**Background**

A mid-sized engineering works moves heavy rollers and boxed parts between its halls. Forklifts are too big for the lift, and hand trolleys need two people on the ramps. The works wants a driverless electric cart that finds its own way along marked lanes. An attendant walks with it. The works' own fitters will look after the cart and change it for other goods.

**Goals**

- Carry 300 kg. The usual loads are steel rollers up to 380 mm in diameter and 230 kg, lowered in by hoist.
- Reach at least 5 km/h on the level.
- Climb 5 degree ramps 20 m long when laden, and park on them with the supply off.
- Keep driving over sills and dips of 20 mm.
- Drive for 1.5 hours between charges from the site's 24 V chargers.
- Stop within 1.5 m from full speed on a dry, level floor.

**Constraints**

- It rides in a lift 2.1 m deep with a 1.0 m door, whatever way its wheels point.
- The load floor is at most 600 mm high.
- The empty cart must hang from the works' 250 kg hoist for service.
- A person at either end, or the attendant 20 m away, must be able to stop it. It stays stopped until someone resets it.
- It can be pushed by hand when its supply is dead.
- The load deck can be rearranged with hand tools.
- Use is in dry weather at 0 to 40 °C, with splashes from wet floors.
- Volume is 20 carts a year, at no more than 15,000 dollars each to make.
- The maker is a small vehicle builder with machining, sheet, welding and electronics benches. Foundries, moulders, forges, extruders, printers, heat treaters and platers are within reach.

---

**What the ramp and the sills ask**

I take 185 kg for the empty cart, so 485 kg laden. On 5 degrees gravity pulls with 485 × 9.81 × sin 5° = 415 N. Rolling resistance at 2 % adds 95 N, so the drive must push 510 N. The harder question is grip: the driven tyres must stay pressed to the floor in a 20 mm dip, whatever the load.

**Who carries the load, and who drives**

One choice is to put everything on four driven and steered wheels. That gives 485 / 4 = 121 kg a wheel, already over the 120 kg rating of a 272 mm tyre before any load sits off centre.

The other is a deck on four castors rated at 180 kg each, with a small electric base beneath it. If the base were bolted rigidly to the deck, its rear suspension could drop its wheels only 24 × 150 / 240 = 15 mm. In a 20 mm dip the driven wheels would hang in the air.

So the base floats in the deck. It can rise 25 mm and sink 35 mm, and springs press it down. Each rear load spring gives 17.4 × 40 = 696 N at rest and still 348 N in a 20 mm dip. With two lighter springs in front and the base's weight, this puts an estimated 1800 N on the driven axle and 800 N on the steered one.

**Guiding the float**

Four upright shafts carry drive and braking forces from base to deck. Links would need separate members for each direction. The front shafts are 25 mm and the rear ones, beside the driven axle, 30 mm. Each runs in two linear ball bushes, one in the deck plate and one under the side beam. The shaft bosses are bored in one setting after the frame is welded. The deck's holes are oversize, so each bush finds its shaft before it is screwed fast.

Plastic sleeves end the upward travel, when the lower bushes are still 4 mm clear of the bosses. Four M8 keepers end the downward travel, so the base hangs in the deck on the hoist.

**A deck that fitters can change**

A welded steel deck would need cutting for each new load. Slotted 6063 profile needs only sawing, drilling, tapping and bought brackets, with no tooling to pay for at 20 carts a year. The side beams are 60 × 120 mm. With 150 kg at mid-span between legs 1340 mm apart, the moment is 1500 × 1.34 / 4 = 503 N m. Counting only the thin lips top and bottom (44 × 2.1 × 120 = 11,000 mm³), that is 46 MPa, against a yield of about 170.

The floor lies at 520 mm. The steering motor's top, at 411 mm, rises to 436 and passes 19 mm under a 60 mm cross member. A folded and welded V cradle holds rollers up to 380 mm. The open cage lets the hoist in.

On the bare V only friction would hold a roller lengthwise, so two end stops are screwed to it, each a 6 mm plate on a folded foot. Clinch nuts in the trough let the fitters move them in 40 mm steps, and a board fills the gap that is left. At a grip of 1, twice that counted on for stopping, braking pushes the load with 2 × 775 × 300 / 485 = 959 N. A 380 mm roller meets the top 43 mm of the plate, which is 232 mm wide there: 959 × 0.232 / 8 = 27.8 N m, or 27,800 / (43 × 6² / 6) = 108 MPa, against 235 for S235.

Slings passed beneath the side beams could slip along them. So four swivel eyes, each rated at 300 kg in every direction, are bolted through the beams at mid-height. If two of them bore 250 kg alone, each would be pulled with 1226 N, 15 mm outside the beam, and its M8 bolt would press on the 2.2 mm wall with 1226 × 75 / 60 / (8 × 2.2) = 87 MPa, about half the profile's yield.

**Driving and holding**

The ramp takes 510 × 0.136 / 2 = 35 N m a wheel. A direct hub motor for that is heavy and dear. Instead each rear wheel has a 1.1 N m motor and two 17 to 85 tooth stages, 25 : 1. That gives 25 N m rated and 60 peak, and 2925 / 25 = 117 rpm, or 6 km/h.

A 4 N m spring-applied brake on the motor holds 4 × 25 = 100 N m at the wheel. That puts 100 / 0.053 = 1880 N on the last gear pair. With 16 mm faces the pinion's tooth roots see about 1880 / (16 × 1.25 × 0.3) = 313 MPa, so the gears are case-hardened 16MnCr5. The output shaft is 20 mm 42CrMo4. At the outer bearing, 900 N of wheel load at 47 mm and 630 N of side force at 136 mm add up to 128 N m, or 163 MPa. Fatigue at its shoulder and keyway has yet to be worked out.

The gear case is also the swing arm, which saves a separate arm. Forty pairs of halves a year suit sand casting in A356: patterns are cheap, while a die would never pay back. Casting asks for 6 mm walls, 1.5 to 2 degrees of draft and 2 mm of stock on machined faces. Two dowels align the halves. One sits in a slot, so the 199 mm between them needs no tight tolerance.

**Steering**

Steering by driving the rear wheels at different speeds would save the linkage. But castors resist no side force, so on a cross slope two tyres alone would hold the line. A steered axle 576 mm ahead shares that work. It has double wishbones, with the spring on the lower one.

The front wheels are unbraked and roll as they turn. With 23 mm taken as the contact patch's effective radius, scrub needs about 0.7 × 400 × 0.023 = 6.4 N m a wheel, 13 for the pair, against a 20 N m gear motor. Stop screws end the travel at 33 degrees each way.

**Power, stops and leads**

Two sealed 12 V 35 Ah lead-acid batteries cost less than lithium, and their weight presses the base down. They sit in a drawer that slides out to the right once a plug, two screws and a nut are undone.

Stop buttons on the rear beam and beside the hood, and a radio stop, feed a two-channel safety relay. It cuts drive and steering, lets the brakes close, and switches on again only by the reset button. A latching lever on each brake frees its wheel by hand and opens the relay's supply.

The computer, lidar and router draw 45 W from their own 500 Wh power station, so they stay awake when the drive pack is out. The leads of motors, brakes, steering and angle sensor reach the control box by sealed, keyed plugs. One slack lead crosses the float.

Castors, tyres, dampers, bearings, rod ends, motor stators and rotors, brakes and controllers are bought.

**Building and servicing**

The frame is welded, bored and coated, then takes shafts, steering, front corners and drive units. The control box goes in open, and the lower guide bushes are threaded onto the shafts and held by the keepers. The deck, with its cage and castors, is lowered over the shafts. Then the upper bushes are slid on, and all are screwed fast. For service, the cradle, a floor hatch and the box lid come off from above.

**Check against the brief**

- Payload 300 kg and rollers: to be tested at full load; the side beams see 46 MPa. The end stops hold rollers up to 680 mm long; longer ones, and boxes, must be lashed lengthwise. Boxes need a board across the bay in place of the cradle, as the floor hatch is not made to bear load; that board is still to be drawn.
- Speed: met, 6 km/h.
- Ramp: met on torque, 35 of 60 N m, for up to two minutes; 20 m at half speed take 24 s. Parking needs a grip of at least 415 / 1800 = 0.23; to be tested. At the foot of a ramp the driven axle may fall to about 1000 N, and parking then needs a grip of up to 415 / 1000 = 0.42 and climbing up to 510 / 1000 = 0.5, so a wet floor there is a risk.
- Sills and dips of 20 mm: to be tested laden. The travel is enough, but from rest a castor of 124 mm radius needs a push of about 0.65 of its load to climb a square 20 mm sill. An evenly loaded pair bears (485 × 9.81 − 2600) / 2 = 1080 N and takes 700 N, of the 2 × 60 / 0.136 = 882 N that the drive can give. How far back a load may lie before the cart stalls there has to be worked out.
- 1.5 hours: to be tested. On the level the drive takes 95 N × 1.67 m/s / 0.75 + 55 W for brakes and controls = 266 W, and 840 Wh × 0.7 / 266 W = 2.2 hours. Charging at 24 V is met for the drive pack and missed for the power station, which needs its own charger.
- Stopping: to be tested. With an estimated 775 N of braking at a grip of 0.5 it takes 485 × 1.67² / (2 × 775) = 0.9 m. That leaves 0.6 / 1.67 = 0.36 s for radio, relay and brakes to act. Down the ramp it is longer, about 1.9 m.
- Lift: met, 1820 mm long, and 878 mm wide with castors turned outward.
- Load floor: met, 520 mm laden, and about 550 mm at the raised tail when empty.
- Hoist: not shown. The estimate is 188 kg, the 185 kg above and 3 kg for the end stops and lifting eyes. It may turn out heavier, perhaps 215 kg; the first cart must be weighed. The slings hang from the four eyes, and a spreader must hold them off the cage. Together they may then weigh 250 − 215 = 35 kg; if that is too little, the 22 kg of batteries must come out first.
- Stops and reset: met at both ends of the cart. The front button lies about 490 mm behind the cart's nose, within arm's reach; the rear one and the reset are on the rear beam. The radio receiver is bought as a set with the attendant's hand transmitter; the range is to be tested.
- Pushing by hand: missed. Both levers free the driven wheels, but the gear motor holds the steering at its last angle.
- Deck changed with hand tools: met, but the lower cage rails are screwed from beneath, so the bay floor must come up to move them, and the load springs that press on it must be slackened first, by blocking up the deck until the base hangs on its keepers, which leaves 17.4 × 5 = 87 N in each.
- Splashes: to be tested. Control box, switch box, plugs and brakes are sealed, and the steering motor and the angle sensor, 100 mm above the floor, are ordered to IP54. The computer and the junction box hang beneath the deck with no such rating, and need one or a shield. Not all the equipment on the deck is rainproof.
- Temperature: to be tested, at 0 °C for range and at 40 °C for heat in the motors and the closed control box.
- Marked lanes: not shown. Lidar and computer are aboard, but their software is still to be written, and whether the lidar can see the marks is to be tested.
- Volume: the processes suit 20 a year.
- Cost: not costed. Profile, sand castings, lead-acid batteries and bought units serve it, but the safety scanners still to be fitted may take a large part of the 15,000 dollars. A priced parts list is due before release.

Two hazards stay open. The load springs outweigh the empty deck, so the empty cart rides tail-up with its rear castors off the floor until about 100 kg is aboard; how steadily it turns and stops like that has to be worked out. The lidar is for navigation and is not a safety scanner, and there is no bumper, so the attendant must stay with the cart.

Still to be done before release, and not yet in the model that follows:

1. Fit safety laser scanners front and rear that trip the safety relay and see beyond the 1.9 m ramp stop; they are dear, and their places and fields have to be worked out.
2. Give the steering a coupling that opens by hand, and test whether the wheels follow a push.
3. Measure wet grip at a ramp's foot; below 0.5, work out longer, softer load springs. At half the rate each rear one keeps 696 − 8.7 × 35 = about 390 N when the base hangs on its keepers, so the bay floor then needs a safer way to come up.
4. Replace the power station by a 19 V converter on the drive pack: 840 × 0.7 / (266 + 50) = 1.9 hours, but no computer while the pack is out. Its 50 / 24 = 2.1 A is more than the 1.5 A that a contact of the deck lead's plug bears, so its lead, fuse and place have to be worked out.

design.py (build123d, millimetres) builds the pieces and their assembly, and ends with product, the parts list, where each made piece names the folder of its shop programs. Its other words: bodies: what moves as one, the first standing still; joins: how the copies of a body hold; joints: a tree, each at 0 in the pose drawn; stops: copies that meet at the end of a range; loops: pins that close a linkage; couples: gears, screws, belts and cables; rolls: how it runs on the floor; springs: their two ends; cables: drawn only; order: each copy with the way it comes from, and how far; show: about six seconds of the product at work; along: threaded on before the wire is fixed; carries: the load of its use; yearly: how many are made in a year; spec: the ratings, loads, sizes and flows of such a product; drives: what moves each axis; tools: tool points with their payload; tolerances: datums, sizes and fits that matter, by piece. Part 1 of 5:

FILE: design.py
"""Autonomous transport cart: a profile deck on four castors, floating on a four-wheeled electric base.

X points to the cart's left, Y to its rear, Z up. The deck's front face is Y = 0.
"""

import math
from collections import defaultdict
from contextlib import contextmanager

from build123d import *


# ---------------------------------------------------------------- standard parts
PITCH = {3: 0.5, 4: 0.7, 5: 0.8, 6: 1, 8: 1.25, 10: 1.5, 12: 1.75, 16: 2}
TAP_DRILL = {3: 2.5, 4: 3.3, 5: 4.2, 6: 5, 8: 6.8, 10: 8.5, 12: 10.2, 16: 14}
CLEAR = {3: 3.4, 4: 4.5, 5: 5.5, 6: 6.6, 8: 9, 10: 11, 12: 13.5}
CAP_HEAD = {3: (5.5, 2.5), 4: (7, 3), 5: (8.5, 4), 6: (10, 5), 8: (13, 6), 12: (18, 10), 16: (24, 14)}  # ISO 4762: diameter, key
HEXAGON = {4: (7, 2.8), 6: (10, 4), 8: (13, 5.3), 10: (16, 6.4), 12: (18, 7.5), 16: (24, 10)}  # ISO 4017: across flats, head height
LOCK_NUT = {4: (3.2, 5), 6: (5.2, 7), 8: (6.8, 9.2), 12: (10.8, 14.4)}  # ISO 10511: hexagon's height, whole height
SUNK_HEAD = 2.24  # ISO 10642, times the thread
CLINCH = {4: (5.4, 7.9, 2), 6: (8.7, 11, 4)}  # hole, body, height
STANDOFF_D, STANDOFF_H, CLINCH_STUD_L = 4.2, 8, 16
BEARING = {"6001": (12, 28, 8), "6002": (15, 32, 9), "6003": (17, 35, 10), "6202": (15, 35, 11), "6204": (20, 47, 14)}
ROD_END = {8: (12, 9, 24, 15.88, 42, 25), 12: (16, 12, 32, 22.23, 54, 33), 16: (21, 15, 42, 28.58, 66, 40)}  # ball width, eye width, eye, ball, reach, thread
KEYWAY = {5: (3, 2.3), 6: (3.5, 2.8)}  # DIN 6885: depth in the shaft, in the hub
CIRCLIP = {14: (13.4, 1, 2.1, 3.5, 1.7), 15: (14.3, 1, 2.2, 3.6, 1.7), 20: (19, 1.2, 2.6, 4, 2), 47: (49.5, 1.75, 4.4, 6.4, 2.5)}  # DIN 471 and 472: groove, thickness, ring width, lug, plier hole
BUSH_OD, BUSH_L, BUSH_FLANGE, BUSH_T = 14, 15, 20, 1  # flanged plain bush for a 12 pin
PIN_D, PIN_HOLE, CLIP_GROOVE, CLIP_T = 12, 12.2, 9, 1.1  # pivot pins with DIN 6799 clips
EYE_BOLT_D, EYE_BORE, EYE_HOLE = 8, 8.1, 8.3  # ISO 7379 shoulder screws through the shock eyes: reamed, and cut
GROMMET_HOLE, PACK_GROMMET_HOLE = 20, 10
GLAND = {12: (15, 22, 6.7), 20: (25, 27, 13)}  # cable glands, pitch 1.5: across flats, length, bore
GLAND_NUT, GLAND_NUT_T = {12: 18, 16: 22, 20: 26, 25: 32}, 5  # locknuts, pitch 1.5: across flats
SOCKET_D, PANEL_PLAY = 20, 0.3
# Sealed and keyed round connectors, M12 of IEC 61076-2-101 for signals: panel thread, flange, its height, depth behind it, the plug's thread, grip and length
SIGNAL, POWER, PLUG_REACH = (16, 20, 4, 15, 12, 15, 43), (25, 32, 6, 18, 20, 28, 70), 8.5
CLAMP_WALL, CLAMP_REACH = 1.2, 9  # nylon cable clamps: band, from the cable's side to the screw
TIGHT, SNUG = 0.01, -0.02  # on a shaft's diameter: under a bearing (k5), in a keyed hub
SEAT, SLIP = -0.015, 0.01  # on a bore that a bearing is pressed into (N7), or slides into (H7); only one ring of a bearing is tight
HEAVY_WASHER, KEEPER_WASHER = (13, 30, 6), (8.4, 21, 4)  # DIN 7349 for M12 and M8
WASHER = (6.4, 12, 1.6)  # ISO 7089 for M6
TUBE_PLUG = {30: (4, 13), 60: (5, 17)}  # by the tube's longer side: head, depth

# ---------------------------------------------------------------- slotted profiles, slot 8
SLOT, LIP, PROFILE_WALL, CORE = 8, 2.1, 2.2, 6.8
SLOT_SHAPE = {30: (8.25, 4.7, 9), 40: (8.5, 9.5, 12.5), 50: (8.5, 9.5, 12.5)}  # half width inside, depth of its upright part, depth
BEAM, BAR, RAIL, LEG = (2, 4, 30), (2, 1, 30), (1, 1, 40), (2, 2, 50)  # cells across, cells high, cell size
BRACKET_W = 28
BOLT_HOLE, BOLT_SEAT_D, BOLT_SEAT = 8.2, 14, SLOT_SHAPE[30][2]  # an M8 screw across a profile bears on the floor of its slot
CONE_SEAT_D, CONE_SEAT, SEAT_WASHER_DEPTH = 13.5, 8.6, 8.2  # in the long beams the seat is drilled, and a washer fills the drill's point
BRACKET = {"Corner bracket": (40, 4, 22, 12), "Small bracket": (28, 3, 15, 10)}  # leg, thickness, hole from the corner, screw length

# ---------------------------------------------------------------- deck
DECK_L, DECK_W, DECK_TOP, PLATE_T = 1450, 670, 520, 5
BEAM_W, BEAM_H, BAR_W, BAR_T, RAIL_W, LEG_W = 60, 120, 60, 30, 40, 100
EDGE = DECK_W / 2
BEAM_TOP = DECK_TOP - PLATE_T
BEAM_BOTTOM = BEAM_TOP - BEAM_H
SPAN = DECK_W - 2 * BEAM_W
OUTER_SLOT, INNER_SLOT = 15, 45  # from a beam's outer face
LIFT_Y, LIFT_STUD = (270, 1280), 76  # the lifting eyes, at the side beams' mid-height
HANGERS_Y, SEAM_MEMBER_Y, LOAD_MEMBERS_Y = (185, 315), 520, (720, 1150)  # cross members
LEG_H, LEG_X, LEG_Y, LEG_CORE = 100, 265, (70, 1410), 25
LEG_THREAD, HANGER_THREAD = 22, 22
ADAPTER_W, ADAPTER_T, ADAPTER_SHIFT = 160, 12, 12
CASTOR_BOLTS, CASTOR_PLATE, CASTOR_PLATE_T = 132, 156, 4
CASTOR_R, CASTOR_W, TRAIL, CASTOR_RIM, FORK_R, FORK_T = 124, 78, 62, 60, 54, 3.5
CASTOR_TOP = BEAM_BOTTOM - LEG_H - ADAPTER_T
CASTOR_DROP = CASTOR_TOP - CASTOR_R
CASTOR_TURN = {"left front": -15, "right front": -15, "left rear": 9, "right rear": 9}
BAY_Y, CAGE_TOP = 550, 860
CAGE_L, SHORT_RAIL_L = DECK_L - BAY_Y, DECK_W - 2 * RAIL_W
POST_L = CAGE_TOP - DECK_TOP - 2 * RAIL_W
RAIL_X = EDGE - RAIL_W / 2
POST_Y = (BAY_Y + RAIL_W / 2, BAY_Y + CAGE_L / 2, DECK_L - RAIL_W / 2)
PANEL_T, PANEL_H, PANEL_TOP, PANEL_SCREWS_Z = 2, 100, 677, (605, 659)
REAR_PANEL_W, REAR_PANEL_BOTTOM, REAR_PANEL_SCREW_X = 490, 525, 220
SIDE_PLATE_Y, SIDE_PLATE_L, SIDE_PLATE_T, SIDE_PLATE_H, SIDE_LIP, SIDE_LIP_ANGLE, SIDE_PLATE_PITCH = 1060, 280, 5, 150, 34, 35, 83
HOOD_W, HOOD_L, HOOD_H, HOOD_T, HOOD_FOOT, HOOD_Y, HOOD_PITCH = 320, 250, 243, 2, 36, 185, 100
HOOD_SCREW_X = HOOD_W / 2 + 22
STATION_W, STATION_L, STATION_H, STATION_Y = 250, 170, 195, 195
TAPE_W, TAPE_T, TAPE_RETURN = 25, 0.4, 60
FRONT_SCREWS = [(x, INNER_SLOT) for x in (-240, -145, -50, 50, 145, 240)]
FRONT_SIDE_SCREWS = [(s * (EDGE - OUTER_SLOT), y) for s in (1, -1) for y in (90, 200, 440)]
SPARE_HOLES = [(s * x, y) for s in (1, -1) for x, y in ((194, 35), (263, 35), (306, 35), (263, 82), (240, 106), (312, 148))]
FLOOR_SCREWS = [(s * (EDGE - INNER_SLOT), y) for s in (1, -1) for y in (650, 850, 1150, 1350)]
HATCH_W, HATCH_T, HATCH_LAP, HATCH_GAP, HATCH_SCREW_X, FINGER_HOLE = 274, 3, 12, 1, 100, 22  # over the control box, under the cradle
LONG_RAIL_SCREWS_Y, SHORT_RAIL_SCREWS_X = (620, 940, 1380), (-180, 180)  # from below
COMPUTER_AT, JUNCTION_AT, DECK_STOP_AT, RADIO_AT = (0, 436), (220, 625), (INNER_SLOT - EDGE, 260), (INNER_SLOT - EDGE, 375)
DECK_GROMMETS = {"computer": (-20, 350), "lidar": (142, 276), "stop": (-225, DECK_STOP_AT[1])}
COMPUTER, JUNCTION, STOP_BOX, RADIO, AERIAL_L = (150, 110, 50), (60, 70, 35), (68, 68, 55), (70, 44, 30), 86
RESET_X = 120  # on the rear beam, beside its stop button
STOP_THREAD, LUG_REACH = 22, 8  # from a bought box's end to its screws

# ---------------------------------------------------------------- cradle and test weights
CRADLE_Y, CRADLE_L, CRADLE_T, CRADLE_X, CRADLE_TOP, CRADLE_FOOT = 1000, 800, 3, 138, 677, 36
CRADLE_WALL_T = 2
CRADLE_APEX = 540  # of the trough's upper faces
CRADLE_SCREW_X = CRADLE_X + 24
RIBS_Y, RIB_T = (615, 860, 1385), 4
RIB_WINDOW, RIB_WINDOW_AT = 60, (91, 45)  # in each wing
END_STOP_T, END_STOP_FOOT_T, END_STOP_L, END_STOP_REACH, END_STOP_SCREW_X = 6, 4, 40, 120, 85
END_STOP_NUTS_Y = range(640, 1361, 40)  # clear of the ribs
END_STOPS = {"front": (640, 180), "rear": (1200, 0)}  # place, turn
PACKING_T = 2
BIG_WEIGHT, BIG_WEIGHT_HUB, BIG_WEIGHT_Y = (380, 200), (200, 110), 665  # the hub on its rear face
SMALL_WEIGHT, SMALL_WEIGHT_Y = (230, 150), 1020

# ---------------------------------------------------------------- sensor bar
CROSSBAR_L, CROSSBAR_Y, CROSSBAR_TOP, RISER_L, OUTRIGGER_X = 450, -180, 325, 210, 120
OUTRIGGER_FRONT = CROSSBAR_Y + BAR_W / 2
OUTRIGGER_L = HANGERS_Y[1] + BAR_T / 2 - OUTRIGGER_FRONT
HANGER_L = BEAM_TOP - BAR_W - CROSSBAR_TOP
RISER_Y = CROSSBAR_Y - BAR_T / 2
LIDAR_W, LIDAR_TILT, LIDAR_SCREWS, WEDGE_H, WEDGE_EAR_X, WEDGE_EAR_T, WEDGE_GRIP = 65, 20, (48, 36), 19, 41, 5, 6

# ---------------------------------------------------------------- the deck's guides
FRONT, REAR = 0, 1  # the guides' sizes stand in this order
GUIDE_X, GUIDE_Y, ROD_Y, ROD_D, ROD_TOP = 207, (388, 1049), (450, 987), 10, 615
GUIDE_D = (25, 30)  # the rear shafts stand beside the driven axle, and take most of its push and braking
SLIDE_OD, SLIDE_L, SLIDE_SEAL = (40, 45), (59, 64), (34, 39)  # linear ball bushes 25 and 30
SLIDE_FLANGE = ((46, 62, 8), (51, 74, 10))  # across its flats, diameter, thickness
SLIDE_SCREW, SLIDE_BOLTS, SLIDE_SINK_D, SLIDE_SINK = (5, 6), ((32, 40), (35, 49)), (9, 11), (5.1, 6.1)
SLIDE_PLAY, ROD_HOLE = 0.6, 13
FLOAT, DIP = 25, 35  # how far the base may rise in the deck, and sink in it
# Each shaft runs in two ball bushes: one in the deck's plate, and one in a bracket under the side beam.
GUIDE_BRACKET_T, GUIDE_BRACKET_W, GUIDE_BRACKET_HOLE, GUIDE_BRACKET_SCREWS_Y = (10, 8), 70, 7, (-70, -25, 25, 70)
BASE_TOP, GUIDE_BOSS_W, GUIDE_BOSS_L, GUIDE_SOCKET, GUIDE_BORE = 348, 40, 44, 36, [d - 0.02 for d in GUIDE_D]
STOP_D, STOP_WALL = 22, 5.5
# A keeper stands beside each shaft and passes through its bracket: its washer ends the float upward, so the base hangs in the deck when that is hoisted.
KEEPER_AT, KEEPER_D, KEEPER_WALL, KEEPER_HOLE, KEEPER_EAR = (42, 36), 12, 1.5, 15, 14  # place: out from the shaft, and toward its spring rod

# ---------------------------------------------------------------- base frame, mostly
TUBE, TUBE_WALL, FRAME_X, FRAME_TOP, FRAME_Y = 30, 2, 150, 394, (350, 1135)
FRAME_BOTTOM, FRAME_Z = FRAME_TOP - TUBE, FRAME_TOP - TUBE / 2
FRAME_IN, FRAME_OUT = FRAME_X - TUBE / 2, FRAME_X + TUBE / 2
TAIL_L, PAD_T, PAD_R, GUIDE_STUB_Z, VENT_D = 410, 6, 20, 324, 6
BULKHEAD_T, BULKHEAD_Y, BULKHEAD_HALF, BULKHEAD_BOTTOM = 5, (400, 560), 62, 86
POST_BOTTOM, PIVOT_BEAM_H, PIVOT_BEAM_L = 236, 60, 444
SLEEVE_D, SLEEVE_WALL, SLEEVE_HOLE = 10, 1.5, 10.2  # welded through a tube at each bolt, and dressed flush
WEB_L, WEB_T, WEB_TOP = 195, 4, FRAME_Z - 4
WEB_OUT = FRAME_OUT + WEB_T
EARTH_STUD_AT, EARTH_STUD_L = (FRAME_OUT, 545, 250), 12
LUG_W, LUG_T, LUG_EYE, LUG_GAP = 24, 4, 28, 17
SHELF_W, SHELF_T, MOTOR_SHELF_Z, SENSOR_SHELF_W, SENSOR_SHELF_Z = 100, 5, 276, 44, 95
SENSOR_CLAMP_AT = (10.5, 240)  # on the rear bulkhead: x, z

# ---------------------------------------------------------------- battery pack
TRAY_Y, TRAY_L, TRAY_T, TRAY_BOTTOM, TRAY_SHOULDER, STRAP_W = 695, 205, 2, 147, 315, 22
PACK_SHIFT = 32  # the drawer goes back by so much, clear of the front tyre, and then out to the right
TRAY_SCREWS_Y = (TRAY_Y - (TRAY_L + STRAP_W) / 2, TRAY_Y + (TRAY_L + STRAP_W) / 2 + PACK_SHIFT + 4)
DRAWER_H, DRAWER_LIP, DRAWER_EAR_Z, DRAWER_STUD_AT = 207, 50, 300, (770, 166)
DRAWER_AT = Vector(-TRAY_T, TRAY_Y, TRAY_BOTTOM + TRAY_T)
DRAWER_FACE = DRAWER_AT.X - FRAME_IN
HANDLE_PITCH, HANDLE_H, HANDLE_D, HANDLE_Z = 100, 50, 10, 326
PACK_GROMMETS = {"plus": (764, 340), "minus": (782, 340)}  # y, z
BATTERY = (130, 195, 165)
BATTERY_POLES, FOAM_T, FOAM_GAP, CLAMP_W, CLAMP_H, CLAMP_SCREW = (40, 80), 8, 5.6, 40, 35, 22
POLE_D, POLE_THREAD, TONGUE_T, TONGUE_W, BARREL_D, BARREL_END = 16, 10, 1.5, 8, 8, 20  # an M6 insert in each pole, and the lug on it
COVER_D, COVER_H, COVER_WALL, COVER_REACH, POLE_FUSE = 22, 18, 2, 22, (28, 24, 18)
# The switch box hangs on the drawer's face, between the right wheels. Its own frame: x forward, y up, z out.
SWITCH_BOX, SWITCH_WALL, SWITCH_LID_T, SWITCH_AT, SWITCH_STUDS, SWITCH_SCREWS = (110, 130, 96), 3, 4, (705, 225), (76, 70), (96, 116)
PACK_GLANDS, PACK_SOCKET_AT = {"plus": (42, 22), "minus": (42, 48)}, (3, 66)  # in its rear wall: y, z
ISOLATOR_AT, ISOLATOR_NECK, ISOLATOR_BOSS, CHARGE_SOCKET_AT = (17, 15), 20, 4, (-25, -32)  # in its lid

# ---------------------------------------------------------------- control box
BOX_Y, BOX_L, BOX_W, BOX_T, BOX_BOTTOM, BOX_SCREWS_Y = 975, 270, 236, 2, 300, (870, 1080)
BOX_H, BOX_FLOOR = FRAME_TOP - BOX_BOTTOM, BOX_BOTTOM + BOX_T
BOX_RIM_W, BOX_RIM_T, LID_GASKET_T, LID_GAP = 16, 3, 2, 1.7
UNITS = {"Fuse holder": (60, 44, 28), "Isolator": (50, 50, 35), "Contactor": (56, 44, 45), "Motor controller": (190, 100, 38), "Safety relay": (70, 30, 50)}
BOX_UNITS = {"Contactor": ((-5, 868), 0), "Motor controller": ((0, 948), 0), "Safety relay": ((60, 1052), 90)}  # place, turn
BOX_GLAND_AT, DECK_SOCKET_AT = (-85, 869), (90, 862)  # in its floor
FRONT_SOCKETS, FRONT_SOCKETS_Z = {"steering": -45, "sensor": -5}, 375
REAR_SOCKETS, REAR_SOCKETS_Z = {"left motor": 95, "left brake": 45, "right brake": -45, "right motor": -95}, 338
BOARD_AT, BOARD_W, BOARD_L, BOARD_T, BOARD_SCREWS = (-35, 1052), 96, 150, 1.6, (86, 140)
BOARD_PLUGS = {"steering": (-22, -62), "sensor": (0, -62), "deck": (40, 9.5), "supply": (38, -27.5), "switched": (38, -47), "contactor": (38, 25),
               "left brake": (24, 62), "controller": (1.25, 62), "right brake": (-24, 62), "relay": (-39, -26.25)}
STEERING_HEADER_H = 15  # its lead enters at the top

# ---------------------------------------------------------------- base wheels
TYRE_RIBS = ((93, 29.6), (119, 31.8))  # radius, distance from the wheel's middle
TYRE_R, TYRE_W, FRONT_AXLE, FRONT_TRACK, REAR_AXLE, REAR_TRACK = 136, 66, 484, 510, 1060, 580
RIM_T, RIM_HOLE, WHEEL_PCD, RIM_PCD, VALVE_HOLE = 2, 64, 100, 90, 8.8  # the hole passes a tube's 8V1 valve, 7.7 over its thread
BEAD_SEAT, BEAD_STRETCH, RIM_FLANGE = 152.4, 1, 171  # the 6 in rim of a 2.50-6 tyre
RIM_SEAT = (BEAD_SEAT - RIM_T) / 2
RIM_LINE = [(RIM_HOLE / 2, 1), (60, 1), (67, 12), (RIM_SEAT, 14), (RIM_SEAT, 27), (RIM_FLANGE / 2, 28.5)]  # middle of the sheet: radius, distance from the wheel's middle
HUB_FLANGE, HUB_FLANGE_T, HUB_NOSE, HEAD_ROOM, HUB_WASHER_D, HUB_WASHER_T = 116, 8, 44, 11.5, 28, 4

# ---------------------------------------------------------------- front suspension and steering, links
ARM_PIVOT_X, KINGPIN_X, LOWER_Z, UPPER_Z, ARM_T = 45, 200, 104, 200, 8
ARM_TUBE_D, ARM_TUBE_WALL, END_PLAY = 25, 6, 0.6
ARM_TUBE_L = BULKHEAD_Y[1] - BULKHEAD_Y[0] - 2 * BUSH_T - END_PLAY
LOWER_BALL, UPPER_BALL = 16, 12  # the lower rod end carries the wheel
BOSS = {12: (20, 40, 27, 31), 16: (25, 48, 35, 35)}  # width, length, thread, setback from the ball's centre
UPRIGHT_W, UPRIGHT_THREAD = 30, {12: 18, 16: 23}
BALL_SPACER = {8: (11, 4), 12: (16, 5), 16: (20, 5)}  # diameter, length
BALL_SEAT = {d: ROD_END[d][0] / 2 + BALL_SPACER[d][1] for d in BOSS}
UPRIGHT_L = UPPER_Z - LOWER_Z - sum(BALL_SEAT.values())
STEER_Y, LEVER_Z, LEVER_T, LEVER_PIN, ARM_PIN, STEER_RANGE = 495, 140, 6, (20, 540), (185, 540), 33
TIE_Z = LEVER_Z + LEVER_T + BALL_SPACER[8][1] + ROD_END[8][0] / 2
TIE_SETBACK, TIE_D, TIE_THREAD = 25, 13, 20
TIE_L = ARM_PIN[0] - LEVER_PIN[0] - 2 * TIE_SETBACK
SHAFT_Z, HEAD_Z, HEAD_D, HEAD_FLANGE, HEAD_FLANGE_T, HEAD_PCD = 122, 178, 48, 90, 10, 76
SHAFT_D, STUB_D, COUPLING_Z, COUPLING_D, COUPLING_L, GEARMOTOR_PILOT = 20, 14, 226, 28, 47.5, 7
GEARMOTOR_D, GEARMOTOR_L, GEARMOTOR_FLANGE_T = 60, 130, 6
SENSOR, HOLDER_D, HOLDER_L, HOLDER_PEG = (30, 30, 12), 12, 8, 8  # the holder keeps the magnet clear of the steel shaft
NOSE_W, NOSE_L, STOP_PLATE, STOP_PLATE_Z = 16, 62, (122, 64, 8), 130  # the lever's nose swings between two screw heads

# ---------------------------------------------------------------- shock units
SHOCK_L, SPRING_SEAT, SPRING_L, SPRING_OD, EYE_W, EYE_D = 200, 22, 152, 34, 16, 18
FRONT_SHOCK_AT, SHOCK_Z = (120, 432), 136
SHROUD_D, SHROUD_BORE, SHROUD_L, CAP_T, CAP_THREAD = 40, 36.5, 62, 6, 12
# The front stroke swings the wishbones about 11 degrees each way; the rod ends tilt 13 (M12), 14 (M8) and 15 (M16).
STROKE = {"Front": (14, 15), "Rear": (40, 24)}  # in, out
# The load springs (2 x 696 N at the rear, 2 x 145 N in front) are set for the laden cart: with the base's weight they put 1800 N on the driven axle and 800 N on
# the steered one, so it parks and steers on 6 degrees with a grip of 0.34. They bear more than the empty deck weighs: that rides on the base and its front castors,
# with 1050 N on the driven axle and its tail 1.3 degrees up, and the first 100 kg of cargo go to the base before the rear castors share the load.
COILS = {"Front spring": (5, SPRING_OD, 14, 191, SPRING_L), "Rear spring": (5, SPRING_OD, 15, 181, SPRING_L),
         "Load spring": (5, SPRING_OD, 15, 207, BEAM_TOP - BASE_TOP), "Front load spring": (3, 30, 20, 236, BEAM_TOP - BASE_TOP)}  # wire, outside, working coils, free, fitted

# ---------------------------------------------------------------- drive unit
# The unit's own frame: origin on the axle in the case's joint, x to the pivot, z out to the wheel.
CASE_X, SWING_L, TAIL_EYE = 178, 150, 90
PIVOT_Y = REAR_AXLE - SWING_L
MODULE, PINION_TEETH, GEAR_TEETH, BACKLASH = 1.25, 17, 85, 0.08
CENTRES = MODULE * (PINION_TEETH + GEAR_TEETH) / 2
PINION_D, GEAR_D = MODULE * (PINION_TEETH + 2), MODULE * (GEAR_TEETH + 2)
RATIO = (GEAR_TEETH / PINION_TEETH) ** 2
GASKET_T, CASE_R, CASE_WALL, DRAFT, CAST_STOCK = 0.5, 64, 6, 2, 2
JOINT = GASKET_T / 2
OUTER_DEPTH, INNER_DEPTH, EAR_D, EAR_CIRCLE, OUTER_EAR, INNER_EAR = 24, 18, 16, 66, 32, 22
EARS = [(CENTRES / 2, s * EAR_CIRCLE) for s in (1, -1)] + [(x + w * EAR_CIRCLE * math.sqrt(0.5), s * EAR_CIRCLE * math.sqrt(0.5)) for x, w in ((0, -1), (CENTRES, 1)) for s in (1, -1)]
DOWELS, DOWEL_D, DOWEL_L, DOWEL_DEPTH = [(-67, 0), (132, 0)], 5, 16, 10
TAIL_DOWEL, PIVOT_DOWEL = DOWELS
DOWEL_SLOT_W, DOWEL_SLOT_L = DOWEL_D + 0.04, 7  # the inner case takes the tail's dowel in a slot that points at the other one
PIVOT_BOSS_D, PIVOT_BOSS_H, TAIL_W, TAIL_H, TAIL_ROOT = 44, 34, 24, 20, 76
SNOUT_D, SNOUT_END, OUTPUT_BEARINGS, SEAL = 64, 81, (30, 58), (30, 42, 7)
OUTPUT_SEAT_END = OUTPUT_BEARINGS[1] + BEARING["6204"][2]
COUNTER_BORE, MOTOR_BORE, OUTPUT_BORE = (BEARING[size][1] + SLIP for size in ("6001", "6003", "6204"))
COUNTER_BOSS_D, COUNTER_SEATS, SEAT_PLAY, RELIEF_D, RELIEF = 42, (25, 18), 0.2, 22, 1.5
MOTOR_FACE, MOTOR_SEAT, MOTOR_RING, MOTOR_PILOT, MOTOR_PILOT_H, MOTOR_PCD, PINION_HOLE = 34, 24, (84, 118), 90, 4, 105, 29
STATOR_D, STATOR_BORE, STACK, WINDING, ROTOR_BORE, AIR_GAP, STACK_AT = 85, 63, 13, 5.5, 51, 0.6, 44  # frameless motor 85 x 13
CAN_D, CAN_FLANGE, CAN_FLANGE_T, CAN_STEP, CAN_ROOM, CAN_FLOOR, CAN_END = 94, 116, 8, 64.5, 72, 88, 102
GLAND_AT, GLAND_FLAT, GLAND_SEAT, GLAND_D = 77.5, 44.5, 30, 20
BRAKE_D, BRAKE_L, BRAKE_PCD, BRAKE_BORE, BRAKE_HOLE = 87, 42.3, 72, 14, 30  # spring-applied brake, 4 N m
BRAKE_HUB_AT, BRAKE_HUB_L, BRAKE_HUB_FLATS = CAN_END + 6.2, 18, 22
RELEASE_D, RELEASE_T, RELEASE_PEG, RELEASE_PEG_AT, RELEASE_PCD, RELEASE_TURN = 54, 6, 5, 22, 22, 20  # the cam that opens the brake by hand
RELEASE_LEVER_L, RELEASE_LEVER_T, RELEASE_LEVER_W, RELEASE_LEVER_RISE = 345, 6, (38, 18), 19
SLOW_GEAR, FAST_GEAR = (4, 20), (-14, -4)  # the faces' places along the axle
CLEVIS_T, CLEVIS_L, CLEVIS_BOLTS = 5, 40, (42, 30)
CLEVIS_GAP = 2 * (PIVOT_BOSS_H + BUSH_T) + END_PLAY
CLEVIS_W = CLEVIS_GAP + 2 * CLEVIS_T
PIVOT_BEAM_Z = POST_BOTTOM - PIVOT_BEAM_H / 2
CLEVIS_H = POST_BOTTOM - PIVOT_BEAM_H - TYRE_R

X, Y, Z = Vector(1, 0, 0), Vector(0, 1, 0), Vector(0, 0, 1)
ON_FLOOR = (Align.CENTER, Align.CENTER, Align.MIN)
HANGING = (Align.CENTER, Align.CENTER, Align.MAX)


# ================================================================ sketches and cutters that many pieces use
def at(origin, z=Z, x=None):
    """A place, by its origin and the ways that its z and x point."""
    z = Vector(z)
    return Location(Plane(origin, x_dir=Vector(x) if x is not None else X if abs(z.X) < 0.9 else Y, z_dir=z))


def stepped(start, *steps, lead=0.5, bore=False):
    """A turned outline as (diameter, z), from (diameter, end) steps, with a lead-in at each outer corner."""
    corners, z = [], start
    for d, end in steps:
        corners += [(d, z), (d, end)]
        z = end
    way, points = -1 if bore else 1, []
    for i, (d, z) in enumerate(corners):
        beside = i + 1 if i % 2 else i - 1
        drop = (d - corners[beside][0]) * way if 0 <= beside < len(corners) else math.inf
        size = min(lead, drop / 4)
        corner = [(d - 2 * size * way, z), (d, z + size)] if i % 2 == 0 else [(d, z - size), (d - 2 * size * way, z)]
        if 0 < drop < 2:  # a small step is a ramp
            corner = [(d, z + 1 if i % 2 == 0 else z - 1)]
        points += corner if drop > 0 and lead else [(d, z)]
    return points


def half_section(outside, inside=None):
    """Half of a turned piece's section, to be revolved about z."""
    inside = inside or [(0, outside[0][1]), (0, outside[-1][1])]
    with BuildSketch(Plane.XZ) as section:
        Polygon(*[(d / 2, z) for d, z in outside + inside[::-1]], align=None)
    return section.sketch


def folded(line, t, r, plane=Plane.XZ):
    """The section of sheet t thick, bent at an inside radius r along this middle line."""
    line = [Vector(p) for p in line]
    ways = [(b - a).normalized() for a, b in zip(line, line[1:])]
    pairs = list(zip([ways[0], *ways], [*ways, ways[-1]]))
    shifts = [Z.cross(a + b) * (t / 2 / (1 + a.dot(b))) for a, b in pairs]
    with BuildSketch(plane) as section:
        Polygon(*[p - s for p, s in zip(line, shifts)], *[p + s for p, s in zip(line, shifts)][::-1], align=None)
        for p, shift, (a, b) in list(zip(line, shifts, pairs))[1:-1]:
            inward = shift * math.copysign(1, a.cross(b).Z)
            for corner, radius in ((p + inward, r), (p - inward, r + t)):
                fillet(section.vertices().sort_by_distance(corner)[0], radius)
    return section.sketch


def mirrored(half):
    """A line that is symmetric about x = 0, from its right half."""
    return [(-x, y) for x, y in half[::-1]] + list(half)


def drilled(d, depth, thread=None, thread_depth=0):
    """What a drill, and a tap after it, take out below z = 0."""
    mouth = [(thread, 0), (thread, -thread_depth), (d, -thread_depth)] if thread else [(d, 0)]
    with BuildPart() as hole:
        revolve(half_section([(0, -depth - 0.3 * d), (d, -depth), *mouth[::-1]], [(0, 0)]), Axis.Z)
    return hole.part


def tapped(d, depth):
    return drilled(TAP_DRILL[d], depth + 3 * PITCH[d], d, depth)


def key_seat(width, length, shaft, z):
    """The seat of a DIN 6885 key, on the +x side of a shaft."""
    with BuildPart() as seat:
        with BuildSketch(Plane((shaft / 2 - KEYWAY[width][0], 0, z), x_dir=Z, z_dir=X)):
            SlotOverall(length, width)
        extrude(amount=width)
    return seat.part


def keyway(width, bore):
    """The broached way for a DIN 6885 key, on the +x side of a bore."""
    with BuildSketch() as way:
        Rectangle(bore / 2 + KEYWAY[width][1], width, align=(Align.MIN, Align.CENTER))
    return way.sketch


def groove(d, z, width, outside=60):
    with BuildPart() as ring:
        revolve(half_section([(outside, z), (outside, z + width)], [(d, z), (d, z + width)]), Axis.Z)
    return ring.part


def tooth_gaps(teeth, z):
    """All that a hob takes from a blank: involute teeth of 20 degrees, the first on +x."""
    pitch, angle = MODULE * teeth / 2, math.radians(20)
    base, root, tip = pitch * math.cos(angle), pitch - 1.25 * MODULE, pitch + MODULE + 0.2
    involute = lambda a: math.tan(a) - a
    half = lambda r: (math.pi * MODULE / 2 - BACKLASH) / (2 * pitch) + involute(angle) - involute(math.acos(min(base / r, 1)))
    spot = lambda r, a: (r * math.cos(a), r * math.sin(a))
    foot = max(base, root + 0.3 * MODULE)
    radii, step = (foot, (2 * foot + tip) / 3, tip), 2 * math.pi / teeth
    with BuildSketch() as gap:
        with BuildLine():
            left, right = [spot(r, half(r)) for r in radii], [spot(r, step - half(r)) for r in radii]
            ThreePointArc(*left)
            ThreePointArc(*right)
            Line(left[-1], right[-1])
            Polyline(left[0], spot(root, half(foot) + 0.15 * MODULE / root), spot(root, step - half(foot) - 0.15 * MODULE / root), right[0])
        make_face()
    with BuildSketch(Plane.XY.offset(z)) as gaps:
        with PolarLocations(0, teeth):
            add(gap.sketch)
    return gaps.sketch


def profile_section(across, high, cell):
    """A slotted profile: a core in each cell, a slot on each outer side of it, and hollows between."""
    width, height, (half, upright, deep), t = across * cell, high * cell, SLOT_SHAPE[cell], PROFILE_WALL
    xs, ys = [(i - (across - 1) / 2) * cell for i in range(across)], [(j - (high - 1) / 2) * cell for j in range(high)]
    mouths = [Location((x, s * height / 2), 90 - 90 * s) for x in xs for s in (1, -1)] + [Location((s * width / 2, y), -90 * s) for y in ys for s in (1, -1)]
    floor = half - (deep - upright)
    with BuildSketch() as hollows:
        Rectangle(width - 2 * t, height - 2 * t)
        with Locations(*mouths):
            Polygon(*mirrored([(floor + 0.4 * t, -deep - t), (half + t, -upright - 0.4 * t), (half + t, 0)]), align=None, mode=Mode.SUBTRACT)
        with GridLocations(cell, cell, across, high):
            RegularPolygon(9, 4, mode=Mode.SUBTRACT)
            if min(across, high) > 1:
                Rectangle(cell, t, mode=Mode.SUBTRACT)
                Rectangle(t, cell, mode=Mode.SUBTRACT)
    with BuildSketch() as section:
        RectangleRounded(width, height, cell / 10)
        with Locations(*mouths):
            Polygon(*mirrored([(floor, -deep), (half, -upright), (half, -LIP), (SLOT / 2, -LIP), (SLOT / 2, 1)]), align=None, mode=Mode.SUBTRACT)
        add([face for face in hollows.faces() if face.area > 30], mode=Mode.SUBTRACT)
        with GridLocations(cell, cell, across, high):
            Circle(CORE / 2, mode=Mode.SUBTRACT)
    return section.sketch


def tube_section(width=TUBE, height=TUBE):
    with BuildSketch() as section:
        RectangleRounded(width, height, 1.5 * TUBE_WALL)
        RectangleRounded(width - 2 * TUBE_WALL, height - 2 * TUBE_WALL, 0.5 * TUBE_WALL, mode=Mode.SUBTRACT)
    return section.sketch


def length_of(section, length):
    with BuildPart() as stock:
        extrude(section, length, dir=Z)
    return stock.part


def turned(outside, inside=None):
    with BuildPart() as piece:
        revolve(half_section(outside, inside), Axis.Z)
    return piece.part


def on_circle(diameter, count, start=45):
    return [(diameter / 2 * math.cos(math.radians(start + 360 * i / count)), diameter / 2 * math.sin(math.radians(start + 360 * i / count))) for i in range(count)]


def on_grid(width, height, centre=(0, 0)):
    return [(centre[0] + sx * width / 2, centre[1] + sy * height / 2) for sx in (1, -1) for sy in (1, -1)]


def lug_screws(size, centre=(0, 0), turn=0):
    """Where the two screws of a bought box stand."""
    return [(centre[0] + x, centre[1] + y) for x, y in on_circle(size[0] + 2 * LUG_REACH, 2, turn)]


# ================================================================ deck
LEG_BOLTS = [(LEG_X + LEG_CORE - (EDGE - BEAM_W / 2), y + e * LEG_CORE) for y in LEG_Y for e in (1, -1)]  # across and along the side beam


def make_side_beam():
    with BuildPart() as beam:
        extrude(profile_section(*BEAM), DECK_L)
        with Locations(*[at((0, 0, along), X) for along in LIFT_Y]):
            Hole(BOLT_HOLE / 2)
        with Locations(*[at((x, 0, along), Y) for x, along in LEG_BOLTS]):
            Hole(BOLT_HOLE / 2)
        with Locations(*[at((x, s * BEAM_H / 2, along), s * Y) for x, along in LEG_BOLTS for s in (1, -1)]):
            add(drilled(CONE_SEAT_D, CONE_SEAT), mode=Mode.SUBTRACT)  # on both faces, for either hand
    return beam.part


WASHER_CONE = [(d, SEAT_WASHER_DEPTH - CONE_SEAT - 0.3 * (CONE_SEAT_D - d)) for d in (8.8, CONE_SEAT_D - 0.3)]
SEAT_WASHER = [*WASHER_CONE, (WASHER_CONE[1][0], 0)], [(8.4, WASHER_CONE[0][1]), (8.4, 0)]


def make_seat_washer():
    return turned(*SEAT_WASHER)


def make_end_beam():
    return length_of(profile_section(*BEAM), SPAN)


def make_cross_member():
    return length_of(profile_section(*BAR), SPAN)


def make_leg():
    with BuildPart() as leg:
        extrude(profile_section(*LEG), LEG_H)
        with Locations(*[(x, y, z) for x, y in on_grid(2 * LEG_CORE, 2 * LEG_CORE) for z in (0, LEG_H - LEG_THREAD)]):
            Cylinder(8 / 2, LEG_THREAD, align=ON_FLOOR, mode=Mode.SUBTRACT)  # M8
    return leg.part


ADAPTER_LEG_HOLES = on_grid(2 * LEG_CORE, 2 * LEG_CORE, (ADAPTER_SHIFT, ADAPTER_SHIFT))


def make_adapter_plate():
    with BuildPart() as plate:
        with BuildSketch():
            RectangleRounded(ADAPTER_W, ADAPTER_W, 2)
            with Locations(*on_grid(CASTOR_BOLTS, CASTOR_BOLTS)):
                Circle(10 / 2, mode=Mode.SUBTRACT)  # M10
        extrude(amount=ADAPTER_T)
        with Locations(*[at((x, y, 0), -Z) for x, y in ADAPTER_LEG_HOLES]):
            CounterSinkHole(CLEAR[8] / 2, SUNK_HEAD * 8 / 2, counter_sink_angle=90)
    return plate.part


def slide_screws(end):
    return [(s * GUIDE_X + x, GUIDE_Y[end] + y) for s in (1, -1) for x, y in on_grid(*SLIDE_BOLTS[end])]


HOOD_SCREWS = [(s * HOOD_SCREW_X, HOOD_Y + k * HOOD_PITCH) for s in (1, -1) for k in (-1, 0, 1)]
SEAM_SCREWS = [(x, SEAM_MEMBER_Y) for x in (-150, -30)]
FLUSH_SCREWS = [(s * GUIDE_X, SEAM_MEMBER_Y) for s in (1, -1)]  # they hold the plate down where the stop sleeves meet it
CRADLE_SCREWS = [(s * CRADLE_SCREW_X, y) for s in (1, -1) for y in LOAD_MEMBERS_Y]
RAIL_SCREWS = [(s * RAIL_X, y) for s in (1, -1) for y in LONG_RAIL_SCREWS_Y] + [(x, y) for x in SHORT_RAIL_SCREWS_X for y in POST_Y[::2]]
FRONT_PLATE_THREADS = slide_screws(FRONT) + HOOD_SCREWS + lug_screws(COMPUTER, COMPUTER_AT)
FLOOR_THREADS = lug_screws(JUNCTION, JUNCTION_AT)


def deck_sheet(start, stop, end, screws, threads):
    """A deck plate's outline, with the holes of one pair of guides, and its M5 holes."""
    with BuildSketch() as sheet:
        with Locations((0, (start + stop) / 2)):
            RectangleRounded(DECK_W, stop - start, 1)
        for d, spots in ((SLIDE_OD[end] + SLIDE_PLAY, [(s * GUIDE_X, GUIDE_Y[end]) for s in (1, -1)]), (ROD_HOLE, [(s * GUIDE_X, ROD_Y[end]) for s in (1, -1)]), (CLEAR[5], screws), (5, threads)):
            with Locations(*spots):
                Circle(d / 2, mode=Mode.SUBTRACT)
    return sheet.sketch


def make_front_plate():
    with BuildPart() as plate:
        extrude(deck_sheet(0, BAY_Y, FRONT, FRONT_SCREWS + FRONT_SIDE_SCREWS + SEAM_SCREWS + lug_screws(STOP_BOX, DECK_STOP_AT, 90) + lug_screws(RADIO, RADIO_AT, 90) + SPARE_HOLES,
                           FRONT_PLATE_THREADS), PLATE_T)
        with Locations(*[(x, y, PLATE_T) for x, y in FLUSH_SCREWS]):
            CounterSinkHole(CLEAR[5] / 2, SUNK_HEAD * 5 / 2, counter_sink_angle=90)
        with Locations(*DECK_GROMMETS.values()):
            Hole(GROMMET_HOLE / 2)
    return plate.part


HATCH_SCREWS = [(s * HATCH_SCREW_X, y) for s in (1, -1) for y in LOAD_MEMBERS_Y]


def hatch_outline(gap=0):
    """The hatch spans the two cross members that carry the load. The cradle's walls stand beside it, so it bears none."""
    with BuildSketch() as outline:
        with Locations((0, sum(LOAD_MEMBERS_Y) / 2)):
            RectangleRounded(HATCH_W + 2 * gap, LOAD_MEMBERS_Y[1] - LOAD_MEMBERS_Y[0] + 2 * (HATCH_LAP + gap), 8 + gap)
    return outline.sketch


def make_floor_hatch():
    with BuildPart() as hatch:
        extrude(hatch_outline(), HATCH_T)
        with Locations(*HATCH_SCREWS):
            Hole(CLEAR[5] / 2)
        with Locations((0, LOAD_MEMBERS_Y[0] + 2 * BAR_T)):
            Hole(FINGER_HOLE / 2)
    return hatch.part


def make_bay_floor():
    with BuildPart() as plate:
        extrude(deck_sheet(BAY_Y, DECK_L, REAR, FLOOR_SCREWS, FLOOR_THREADS), PLATE_T)
        extrude(hatch_outline(HATCH_GAP), PLATE_T, mode=Mode.SUBTRACT)
        with Locations(*slide_screws(REAR)):
            Hole(SLIDE_SCREW[REAR] / 2)  # tapped
        with Locations(*CRADLE_SCREWS):
            Hole(CLEAR[6] / 2)
        with Locations(*[at((x, y, 0), -Z) for x, y in RAIL_SCREWS]):
            CounterSinkHole(CLEAR[5] / 2, SUNK_HEAD * 5 / 2, counter_sink_angle=90)
    return plate.part


GUIDE_BRACKET_SCREWS = [(EDGE - INNER_SLOT - GUIDE_X, y) for y in GUIDE_BRACKET_SCREWS_Y]
KEEPER_HOLES = [(KEEPER_AT[0], s * KEEPER_AT[1]) for s in (1, -1)]  # for either hand

def make_guide_bracket(end):
    (slot, reach), half = GUIDE_BRACKET_SCREWS[-1], GUIDE_BRACKET_W / 2
    side = [(-SLIDE_OD[end] / 2 - 8, half), (SLIDE_OD[end] / 4, half), (slot - 26, reach + 10), (slot + 10, reach + 10)]
    with BuildPart() as plate:  # origin on the guide shaft
        with BuildSketch() as outline:
            Polygon(*[(x, -y) for x, y in side], *side[::-1], align=None)
            fillet(outline.vertices(), 6)
            Circle((SLIDE_OD[end] + SLIDE_PLAY) / 2, mode=Mode.SUBTRACT)
            with Locations(*on_grid(*SLIDE_BOLTS[end])):
                Circle(SLIDE_SCREW[end] / 2, mode=Mode.SUBTRACT)  # tapped
            with Locations(*GUIDE_BRACKET_SCREWS):
                Circle(GUIDE_BRACKET_HOLE / 2, mode=Mode.SUBTRACT)  # wide, so that the bush finds its shaft
            with Locations(*KEEPER_HOLES):
                Circle(KEEPER_HOLE / 2, mode=Mode.SUBTRACT)
        extrude(amount=GUIDE_BRACKET_T[end])
    return plate.part


SIDE_PLATE_SCREWS = [((k - 1.5) * SIDE_PLATE_PITCH, z) for k in range(4) for z in (OUTER_SLOT, BEAM_H - OUTER_SLOT)]


def make_side_plate():
    lean, mid = math.radians(SIDE_LIP_ANGLE), SIDE_PLATE_T / 2
    with BuildPart() as plate:
        extrude(folded([(mid, 0), (mid, SIDE_PLATE_H), (mid + SIDE_LIP * math.sin(lean), SIDE_PLATE_H + SIDE_LIP * math.cos(lean))], SIDE_PLATE_T, 6), SIDE_PLATE_L / 2, both=True)
        with Locations(*[at((0, y, z), X) for y, z in SIDE_PLATE_SCREWS]):
            Hole(CLEAR[6] / 2)
    return plate.part


def make_long_rail():
    return length_of(profile_section(*RAIL), CAGE_L)


def make_short_rail():
    return length_of(profile_section(*RAIL), SHORT_RAIL_L)


def make_post():
    return length_of(profile_section(*RAIL), POST_L)


SIDE_PANEL_SCREWS = [(y - POST_Y[1], z) for y in POST_Y for z in PANEL_SCREWS_Z]
FRONT_PANEL_SCREWS = [(x, z) for x in (-RAIL_X, 0, RAIL_X) for z in PANEL_SCREWS_Z]
REAR_PANEL_SCREWS = [(0, z) for z in PANEL_SCREWS_Z] + [(s * REAR_PANEL_SCREW_X, DECK_TOP + RAIL_W / 2) for s in (1, -1)]


def panel(width, bottom, screws):
    """A bay panel; its y counts down from the top edge."""
    with BuildPart() as sheet:
        with BuildSketch():
            RectangleRounded(width, PANEL_TOP - bottom, 1, align=(Align.CENTER, Align.MAX))
            with Locations(*[(x, z - PANEL_TOP) for x, z in screws]):
                Circle(CLEAR[6] / 2, mode=Mode.SUBTRACT)
        extrude(amount=PANEL_T)
    return sheet.part


def make_side_panel():
    return panel(CAGE_L, PANEL_TOP - PANEL_H, SIDE_PANEL_SCREWS)


def make_front_panel():
    return panel(DECK_W, PANEL_TOP - PANEL_H, FRONT_PANEL_SCREWS)


def make_rear_panel():
    return panel(REAR_PANEL_W, REAR_PANEL_BOTTOM, REAR_PANEL_SCREWS)


def make_hood():
    wall, mid = (HOOD_W - HOOD_T) / 2, HOOD_T / 2
    with BuildPart() as hood:
        extrude(folded(mirrored([(wall, HOOD_H - mid), (wall, mid), (HOOD_W / 2 + HOOD_FOOT, mid)]), HOOD_T, HOOD_T), HOOD_L / 2, both=True)
        with Locations(*[(x, y - HOOD_Y) for x, y in HOOD_SCREWS]):
            Hole(CLEAR[5] / 2)
    return hood.part


TROUGH_UNDER = CRADLE_APEX - DECK_TOP - CRADLE_T * math.sqrt(2)  # apex of the lower faces, above the floor
CRADLE_WALL_IN = CRADLE_X - CRADLE_WALL_T


def on_flank(s, y, apex, rise=0):
    """The place of an end stop's screw, so far above one flank of the trough, whose upper faces meet at this height."""
    up = Vector(-s, 0, 1).normalized()
    return at(Vector(s * END_STOP_SCREW_X, y, apex + END_STOP_SCREW_X) + up * rise, up, Y)


def make_cradle_trough():
    mid, reach = TROUGH_UNDER + CRADLE_T / math.sqrt(2), CRADLE_TOP - CRADLE_APEX + 3
    with BuildPart() as trough:
        extrude(folded([(-reach, mid + reach), (0, mid), (reach, mid + reach)], CRADLE_T, CRADLE_T), CRADLE_L / 2, both=True)
        with Locations(*[on_flank(s, y - CRADLE_Y, CRADLE_APEX - DECK_TOP) for s in (1, -1) for y in END_STOP_NUTS_Y]):
            Cylinder(CLINCH[6][0] / 2, 3 * CRADLE_T, mode=Mode.SUBTRACT)
    return trough.part


def make_cradle_wall():
    mid = CRADLE_WALL_T / 2
    with BuildPart() as wall:
        extrude(folded([(CRADLE_X - mid, TROUGH_UNDER + CRADLE_WALL_IN), (CRADLE_X - mid, mid), (CRADLE_X + CRADLE_FOOT, mid)], CRADLE_WALL_T, CRADLE_WALL_T), CRADLE_L / 2, both=True)
        with Locations(*[(CRADLE_SCREW_X, s * (y - CRADLE_Y)) for y in LOAD_MEMBERS_Y for s in (1, -1)]):
            Hole(CLEAR[6] / 2)  # either hand
    return wall.part


def make_cradle_rib():
    shoulder = CRADLE_WALL_IN - 6
    with BuildPart() as rib:
        with BuildSketch():
            Polygon(*mirrored([(CRADLE_WALL_IN, 0), (CRADLE_WALL_IN, TROUGH_UNDER + shoulder), (shoulder, TROUGH_UNDER + shoulder), (2, TROUGH_UNDER + 2)]), align=None)
            with Locations(*mirrored([RIB_WINDOW_AT])):
                Circle(RIB_WINDOW / 2, mode=Mode.SUBTRACT)
        extrude(amount=RIB_T)
    return rib.part


def make_end_stop_foot():
    mid, reach = END_STOP_FOOT_T / math.sqrt(2), END_STOP_REACH
    with BuildPart() as foot:  # origin at the trough's apex
        extrude(folded([(-reach, mid + reach), (0, mid), (reach, mid + reach)], END_STOP_FOOT_T, 6), END_STOP_L / 2, both=True)
        with Locations(*[on_flank(s, 0, 0) for s in (1, -1)]):
            Cylinder(CLEAR[6] / 2, 3 * END_STOP_FOOT_T, mode=Mode.SUBTRACT)
    return foot.part


def make_end_stop():
    apex, half = END_STOP_FOOT_T * math.sqrt(2), END_STOP_REACH - 4
    with BuildPart() as plate:  # y is the height above the trough's apex
        with BuildSketch():
            Polygon(*mirrored([(5, apex + 5), (half, apex + half)]), align=None)
        extrude(amount=END_STOP_T)
    return plate.part


def make_crossbar():
    return length_of(profile_section(*BAR), CROSSBAR_L)


def make_riser():
    return length_of(profile_section(*BAR), RISER_L)


HANGER_CORES = [(s * BAR_T / 2, 0) for s in (1, -1)]
HANGER_BOLTS = [(x, y - OUTRIGGER_FRONT) for x, _ in HANGER_CORES for y in HANGERS_Y]  # across and along the outrigger


def make_outrigger():
    with BuildPart() as bar:
        extrude(profile_section(*BAR), OUTRIGGER_L)
        with Locations(*[at((x, BAR_T / 2, along), Y) for x, along in HANGER_BOLTS]):
            CounterBoreHole(BOLT_HOLE / 2, BOLT_SEAT_D / 2, BOLT_SEAT)
    return bar.part


def make_hanger():
    with BuildPart() as hanger:
        extrude(profile_section(*BAR), HANGER_L)
        with Locations(*HANGER_CORES):
            Cylinder(8 / 2, HANGER_THREAD, align=ON_FLOOR, mode=Mode.SUBTRACT)  # M8
    return hanger.part


LIDAR_SEAT = Location((0, 0, WEDGE_H), (LIDAR_TILT, 0, 0))


def make_lidar_wedge():
    half, rise = LIDAR_W / 2 * math.cos(math.radians(LIDAR_TILT)), LIDAR_W / 2 * math.sin(math.radians(LIDAR_TILT))
    with BuildPart() as wedge:
        with BuildSketch(Plane.YZ):
            Polygon((-half, 0), (half, 0), (half, WEDGE_H + rise), (-half, WEDGE_H - rise), align=None)
        extrude(amount=LIDAR_W / 2, both=True)
        with BuildSketch():
            SlotCenterToCenter(2 * WEDGE_EAR_X, 18)
            with Locations((WEDGE_EAR_X, 0), (-WEDGE_EAR_X, 0)):
                Circle(CLEAR[5] / 2, mode=Mode.SUBTRACT)
        extrude(amount=WEDGE_EAR_T)
        with Locations(*[LIDAR_SEAT * Pos(x, y, -WEDGE_GRIP) for x, y in on_grid(*LIDAR_SCREWS)]):
            Hole(CLEAR[3] / 2)
            Cylinder(6.5 / 2, 30, align=HANGING, mode=Mode.SUBTRACT)
    return wedge.part


# ================================================================ base frame
def make_frame_rail():
    with BuildPart() as rail:
        extrude(tube_section(), FRAME_Y[1] - FRAME_Y[0])
        with Locations(*[at((0, 0, y - FRAME_Y[0]), Y) for y in TRAY_SCREWS_Y + BOX_SCREWS_Y]):
            Hole(SLEEVE_HOLE / 2)
    return rail.part


def make_crush_sleeve():
    with BuildPart() as sleeve:
        Cylinder(SLEEVE_D / 2, TUBE, align=HANGING)
        Hole(SLEEVE_D / 2 - SLEEVE_WALL)
    return sleeve.part


def make_shock_tube():
    return length_of(tube_section(), 2 * FRAME_IN)


def make_tail_tube():
    return length_of(tube_section(), TAIL_L)


def make_frame_post():
    return length_of(tube_section(), FRAME_BOTTOM - POST_BOTTOM)


PIVOT_BEAM_HOLES = [(PIVOT_BEAM_L / 2 + s * CASE_X + along, up) for s in (1, -1) for along, up in on_grid(*CLEVIS_BOLTS)]


def make_pivot_beam():
    with BuildPart() as beam:
        extrude(tube_section(TUBE, PIVOT_BEAM_H), PIVOT_BEAM_L)
        with Locations(*[at((0, up, along), X) for along, up in PIVOT_BEAM_HOLES]):
            Hole(SLEEVE_HOLE / 2)
    return beam.part


def make_bulkhead():
    with BuildPart() as plate:  # y is the height above the floor
        with BuildSketch() as outline:
            Polygon(*mirrored([(BULKHEAD_HALF, BULKHEAD_BOTTOM), (BULKHEAD_HALF, UPPER_Z + 14), (FRAME_OUT, POST_BOTTOM), (FRAME_OUT, FRAME_BOTTOM)]), align=None)
            fillet(outline.vertices().filter_by_position(Axis.Y, 0, POST_BOTTOM - 1), 12)
            with Locations(*[(s * ARM_PIVOT_X, z) for s in (1, -1) for z in (LOWER_Z, UPPER_Z)]):
                Circle(PIN_HOLE / 2, mode=Mode.SUBTRACT)
            with Locations((0, 322)):
                SlotOverall(230, 48, mode=Mode.SUBTRACT)  # cable way
            with Locations((0, 128)):
                Circle(14, mode=Mode.SUBTRACT)
            with Locations(SENSOR_CLAMP_AT):
                Circle(5 / 2, mode=Mode.SUBTRACT)  # M5
        extrude(amount=BULKHEAD_T)
    return plate.part


SHELF_MID = sum(BULKHEAD_Y) / 2


def shelf(width):
    """A plate between the bulkheads, about the steering axis."""
    with BuildSketch() as outline:
        with Locations((0, SHELF_MID - STEER_Y)):
            Rectangle(width, BULKHEAD_Y[1] - BULKHEAD_Y[0])
    return outline.sketch


def make_motor_shelf():
    with BuildPart() as plate:
        extrude(shelf(SHELF_W), SHELF_T)
        Hole((BEARING["6202"][1] + 0.4) / 2)
        with Locations(*on_circle(HEAD_PCD, 4)):
            Hole(CLEAR[6] / 2)
        with Locations(*[(s * LEVER_PIN[0], LEVER_PIN[1] - STEER_Y) for s in (1, -1)]):
            Hole(5)  # a driver reaches the tie rods' screws
    return plate.part


SENSOR_SCREWS = lug_screws(SENSOR, turn=90)


def make_sensor_shelf():
    with BuildPart() as plate:
        extrude(shelf(SENSOR_SHELF_W), SHELF_T)
        with Locations(*SENSOR_SCREWS):
            Hole(4 / 2)  # M4
    return plate.part


STOP_SCREWS = [Vector(s * (NOSE_W + CAP_HEAD[8][0]) / 2, -NOSE_L).rotate(Axis.Z, s * STEER_RANGE) for s in (1, -1)]


def make_steering_stop():
    with BuildPart() as plate:  # about the steering axis
        with Locations((0, BULKHEAD_Y[0] - STEER_Y)):
            Box(*STOP_PLATE, align=(Align.CENTER, Align.MIN, Align.MIN))
        with Locations(*STOP_SCREWS):
            Hole(8 / 2)  # M8
    return plate.part


ROD_PITCH = ROD_Y[0] - GUIDE_Y[0]
GUIDE_STUB_L = GUIDE_X - GUIDE_BOSS_W / 2 - WEB_OUT


def make_guide_boss(end):
    with BuildPart() as boss:  # all four are bored in one setting, after welding
        Box(GUIDE_BOSS_W, GUIDE_BOSS_W, GUIDE_BOSS_L, align=HANGING)
        CounterBoreHole(CLEAR[12] / 2, GUIDE_BORE[end] / 2, GUIDE_SOCKET)
    return boss.part


def make_guide_stub():
    return length_of(tube_section(), GUIDE_STUB_L)


def make_guide_cheek():
    foot = BASE_TOP - GUIDE_BOSS_L
    with BuildPart() as cheek:  # x is the way back from the guide shaft, y the height above the floor
        with BuildSketch():
            Polygon((-PAD_R, foot), (PAD_R, foot), (ROD_PITCH + PAD_R + 4, BASE_TOP - 2 * PAD_T), (ROD_PITCH + PAD_R + 4, WEB_TOP), (-PAD_R, WEB_TOP), align=None)
            with Locations((0, GUIDE_STUB_Z)):
                Circle(VENT_D / 2, mode=Mode.SUBTRACT)
        extrude(amount=WEB_T / 2, both=True)
    return cheek.part


def make_guide_pad():
    web, boss, ear, end = WEB_OUT - GUIDE_X, GUIDE_BOSS_W / 2, KEEPER_AT[0] + KEEPER_EAR, ROD_PITCH + PAD_R
    with BuildPart() as pad:  # origin on the guide shaft
        with BuildSketch() as outline:
            Polygon((web, boss), (ear, boss), (ear, KEEPER_AT[1] + KEEPER_EAR), (boss, end), (web, end), align=None)
            fillet(outline.vertices().filter_by_position(Axis.X, 0, ear + 1), 10)
            with Locations((0, ROD_PITCH), KEEPER_AT):
                Circle(8.2 / 2, mode=Mode.SUBTRACT)
        extrude(amount=PAD_T)
    return pad.part


WEB_Y = PIVOT_Y - TUBE / 2


def make_frame_web():
    with BuildPart() as web:  # origin at the post's foot
        with BuildSketch():
            Polygon((0, 0), (WEB_L - 10, 0), (WEB_L, 10), (WEB_L, WEB_TOP - POST_BOTTOM), (0, WEB_TOP - POST_BOTTOM), align=None)
            with Locations((GUIDE_Y[1] - WEB_Y, GUIDE_STUB_Z - POST_BOTTOM)):
                Circle(VENT_D / 2, mode=Mode.SUBTRACT)
        extrude(amount=WEB_T / 2, both=True)
    return web.part
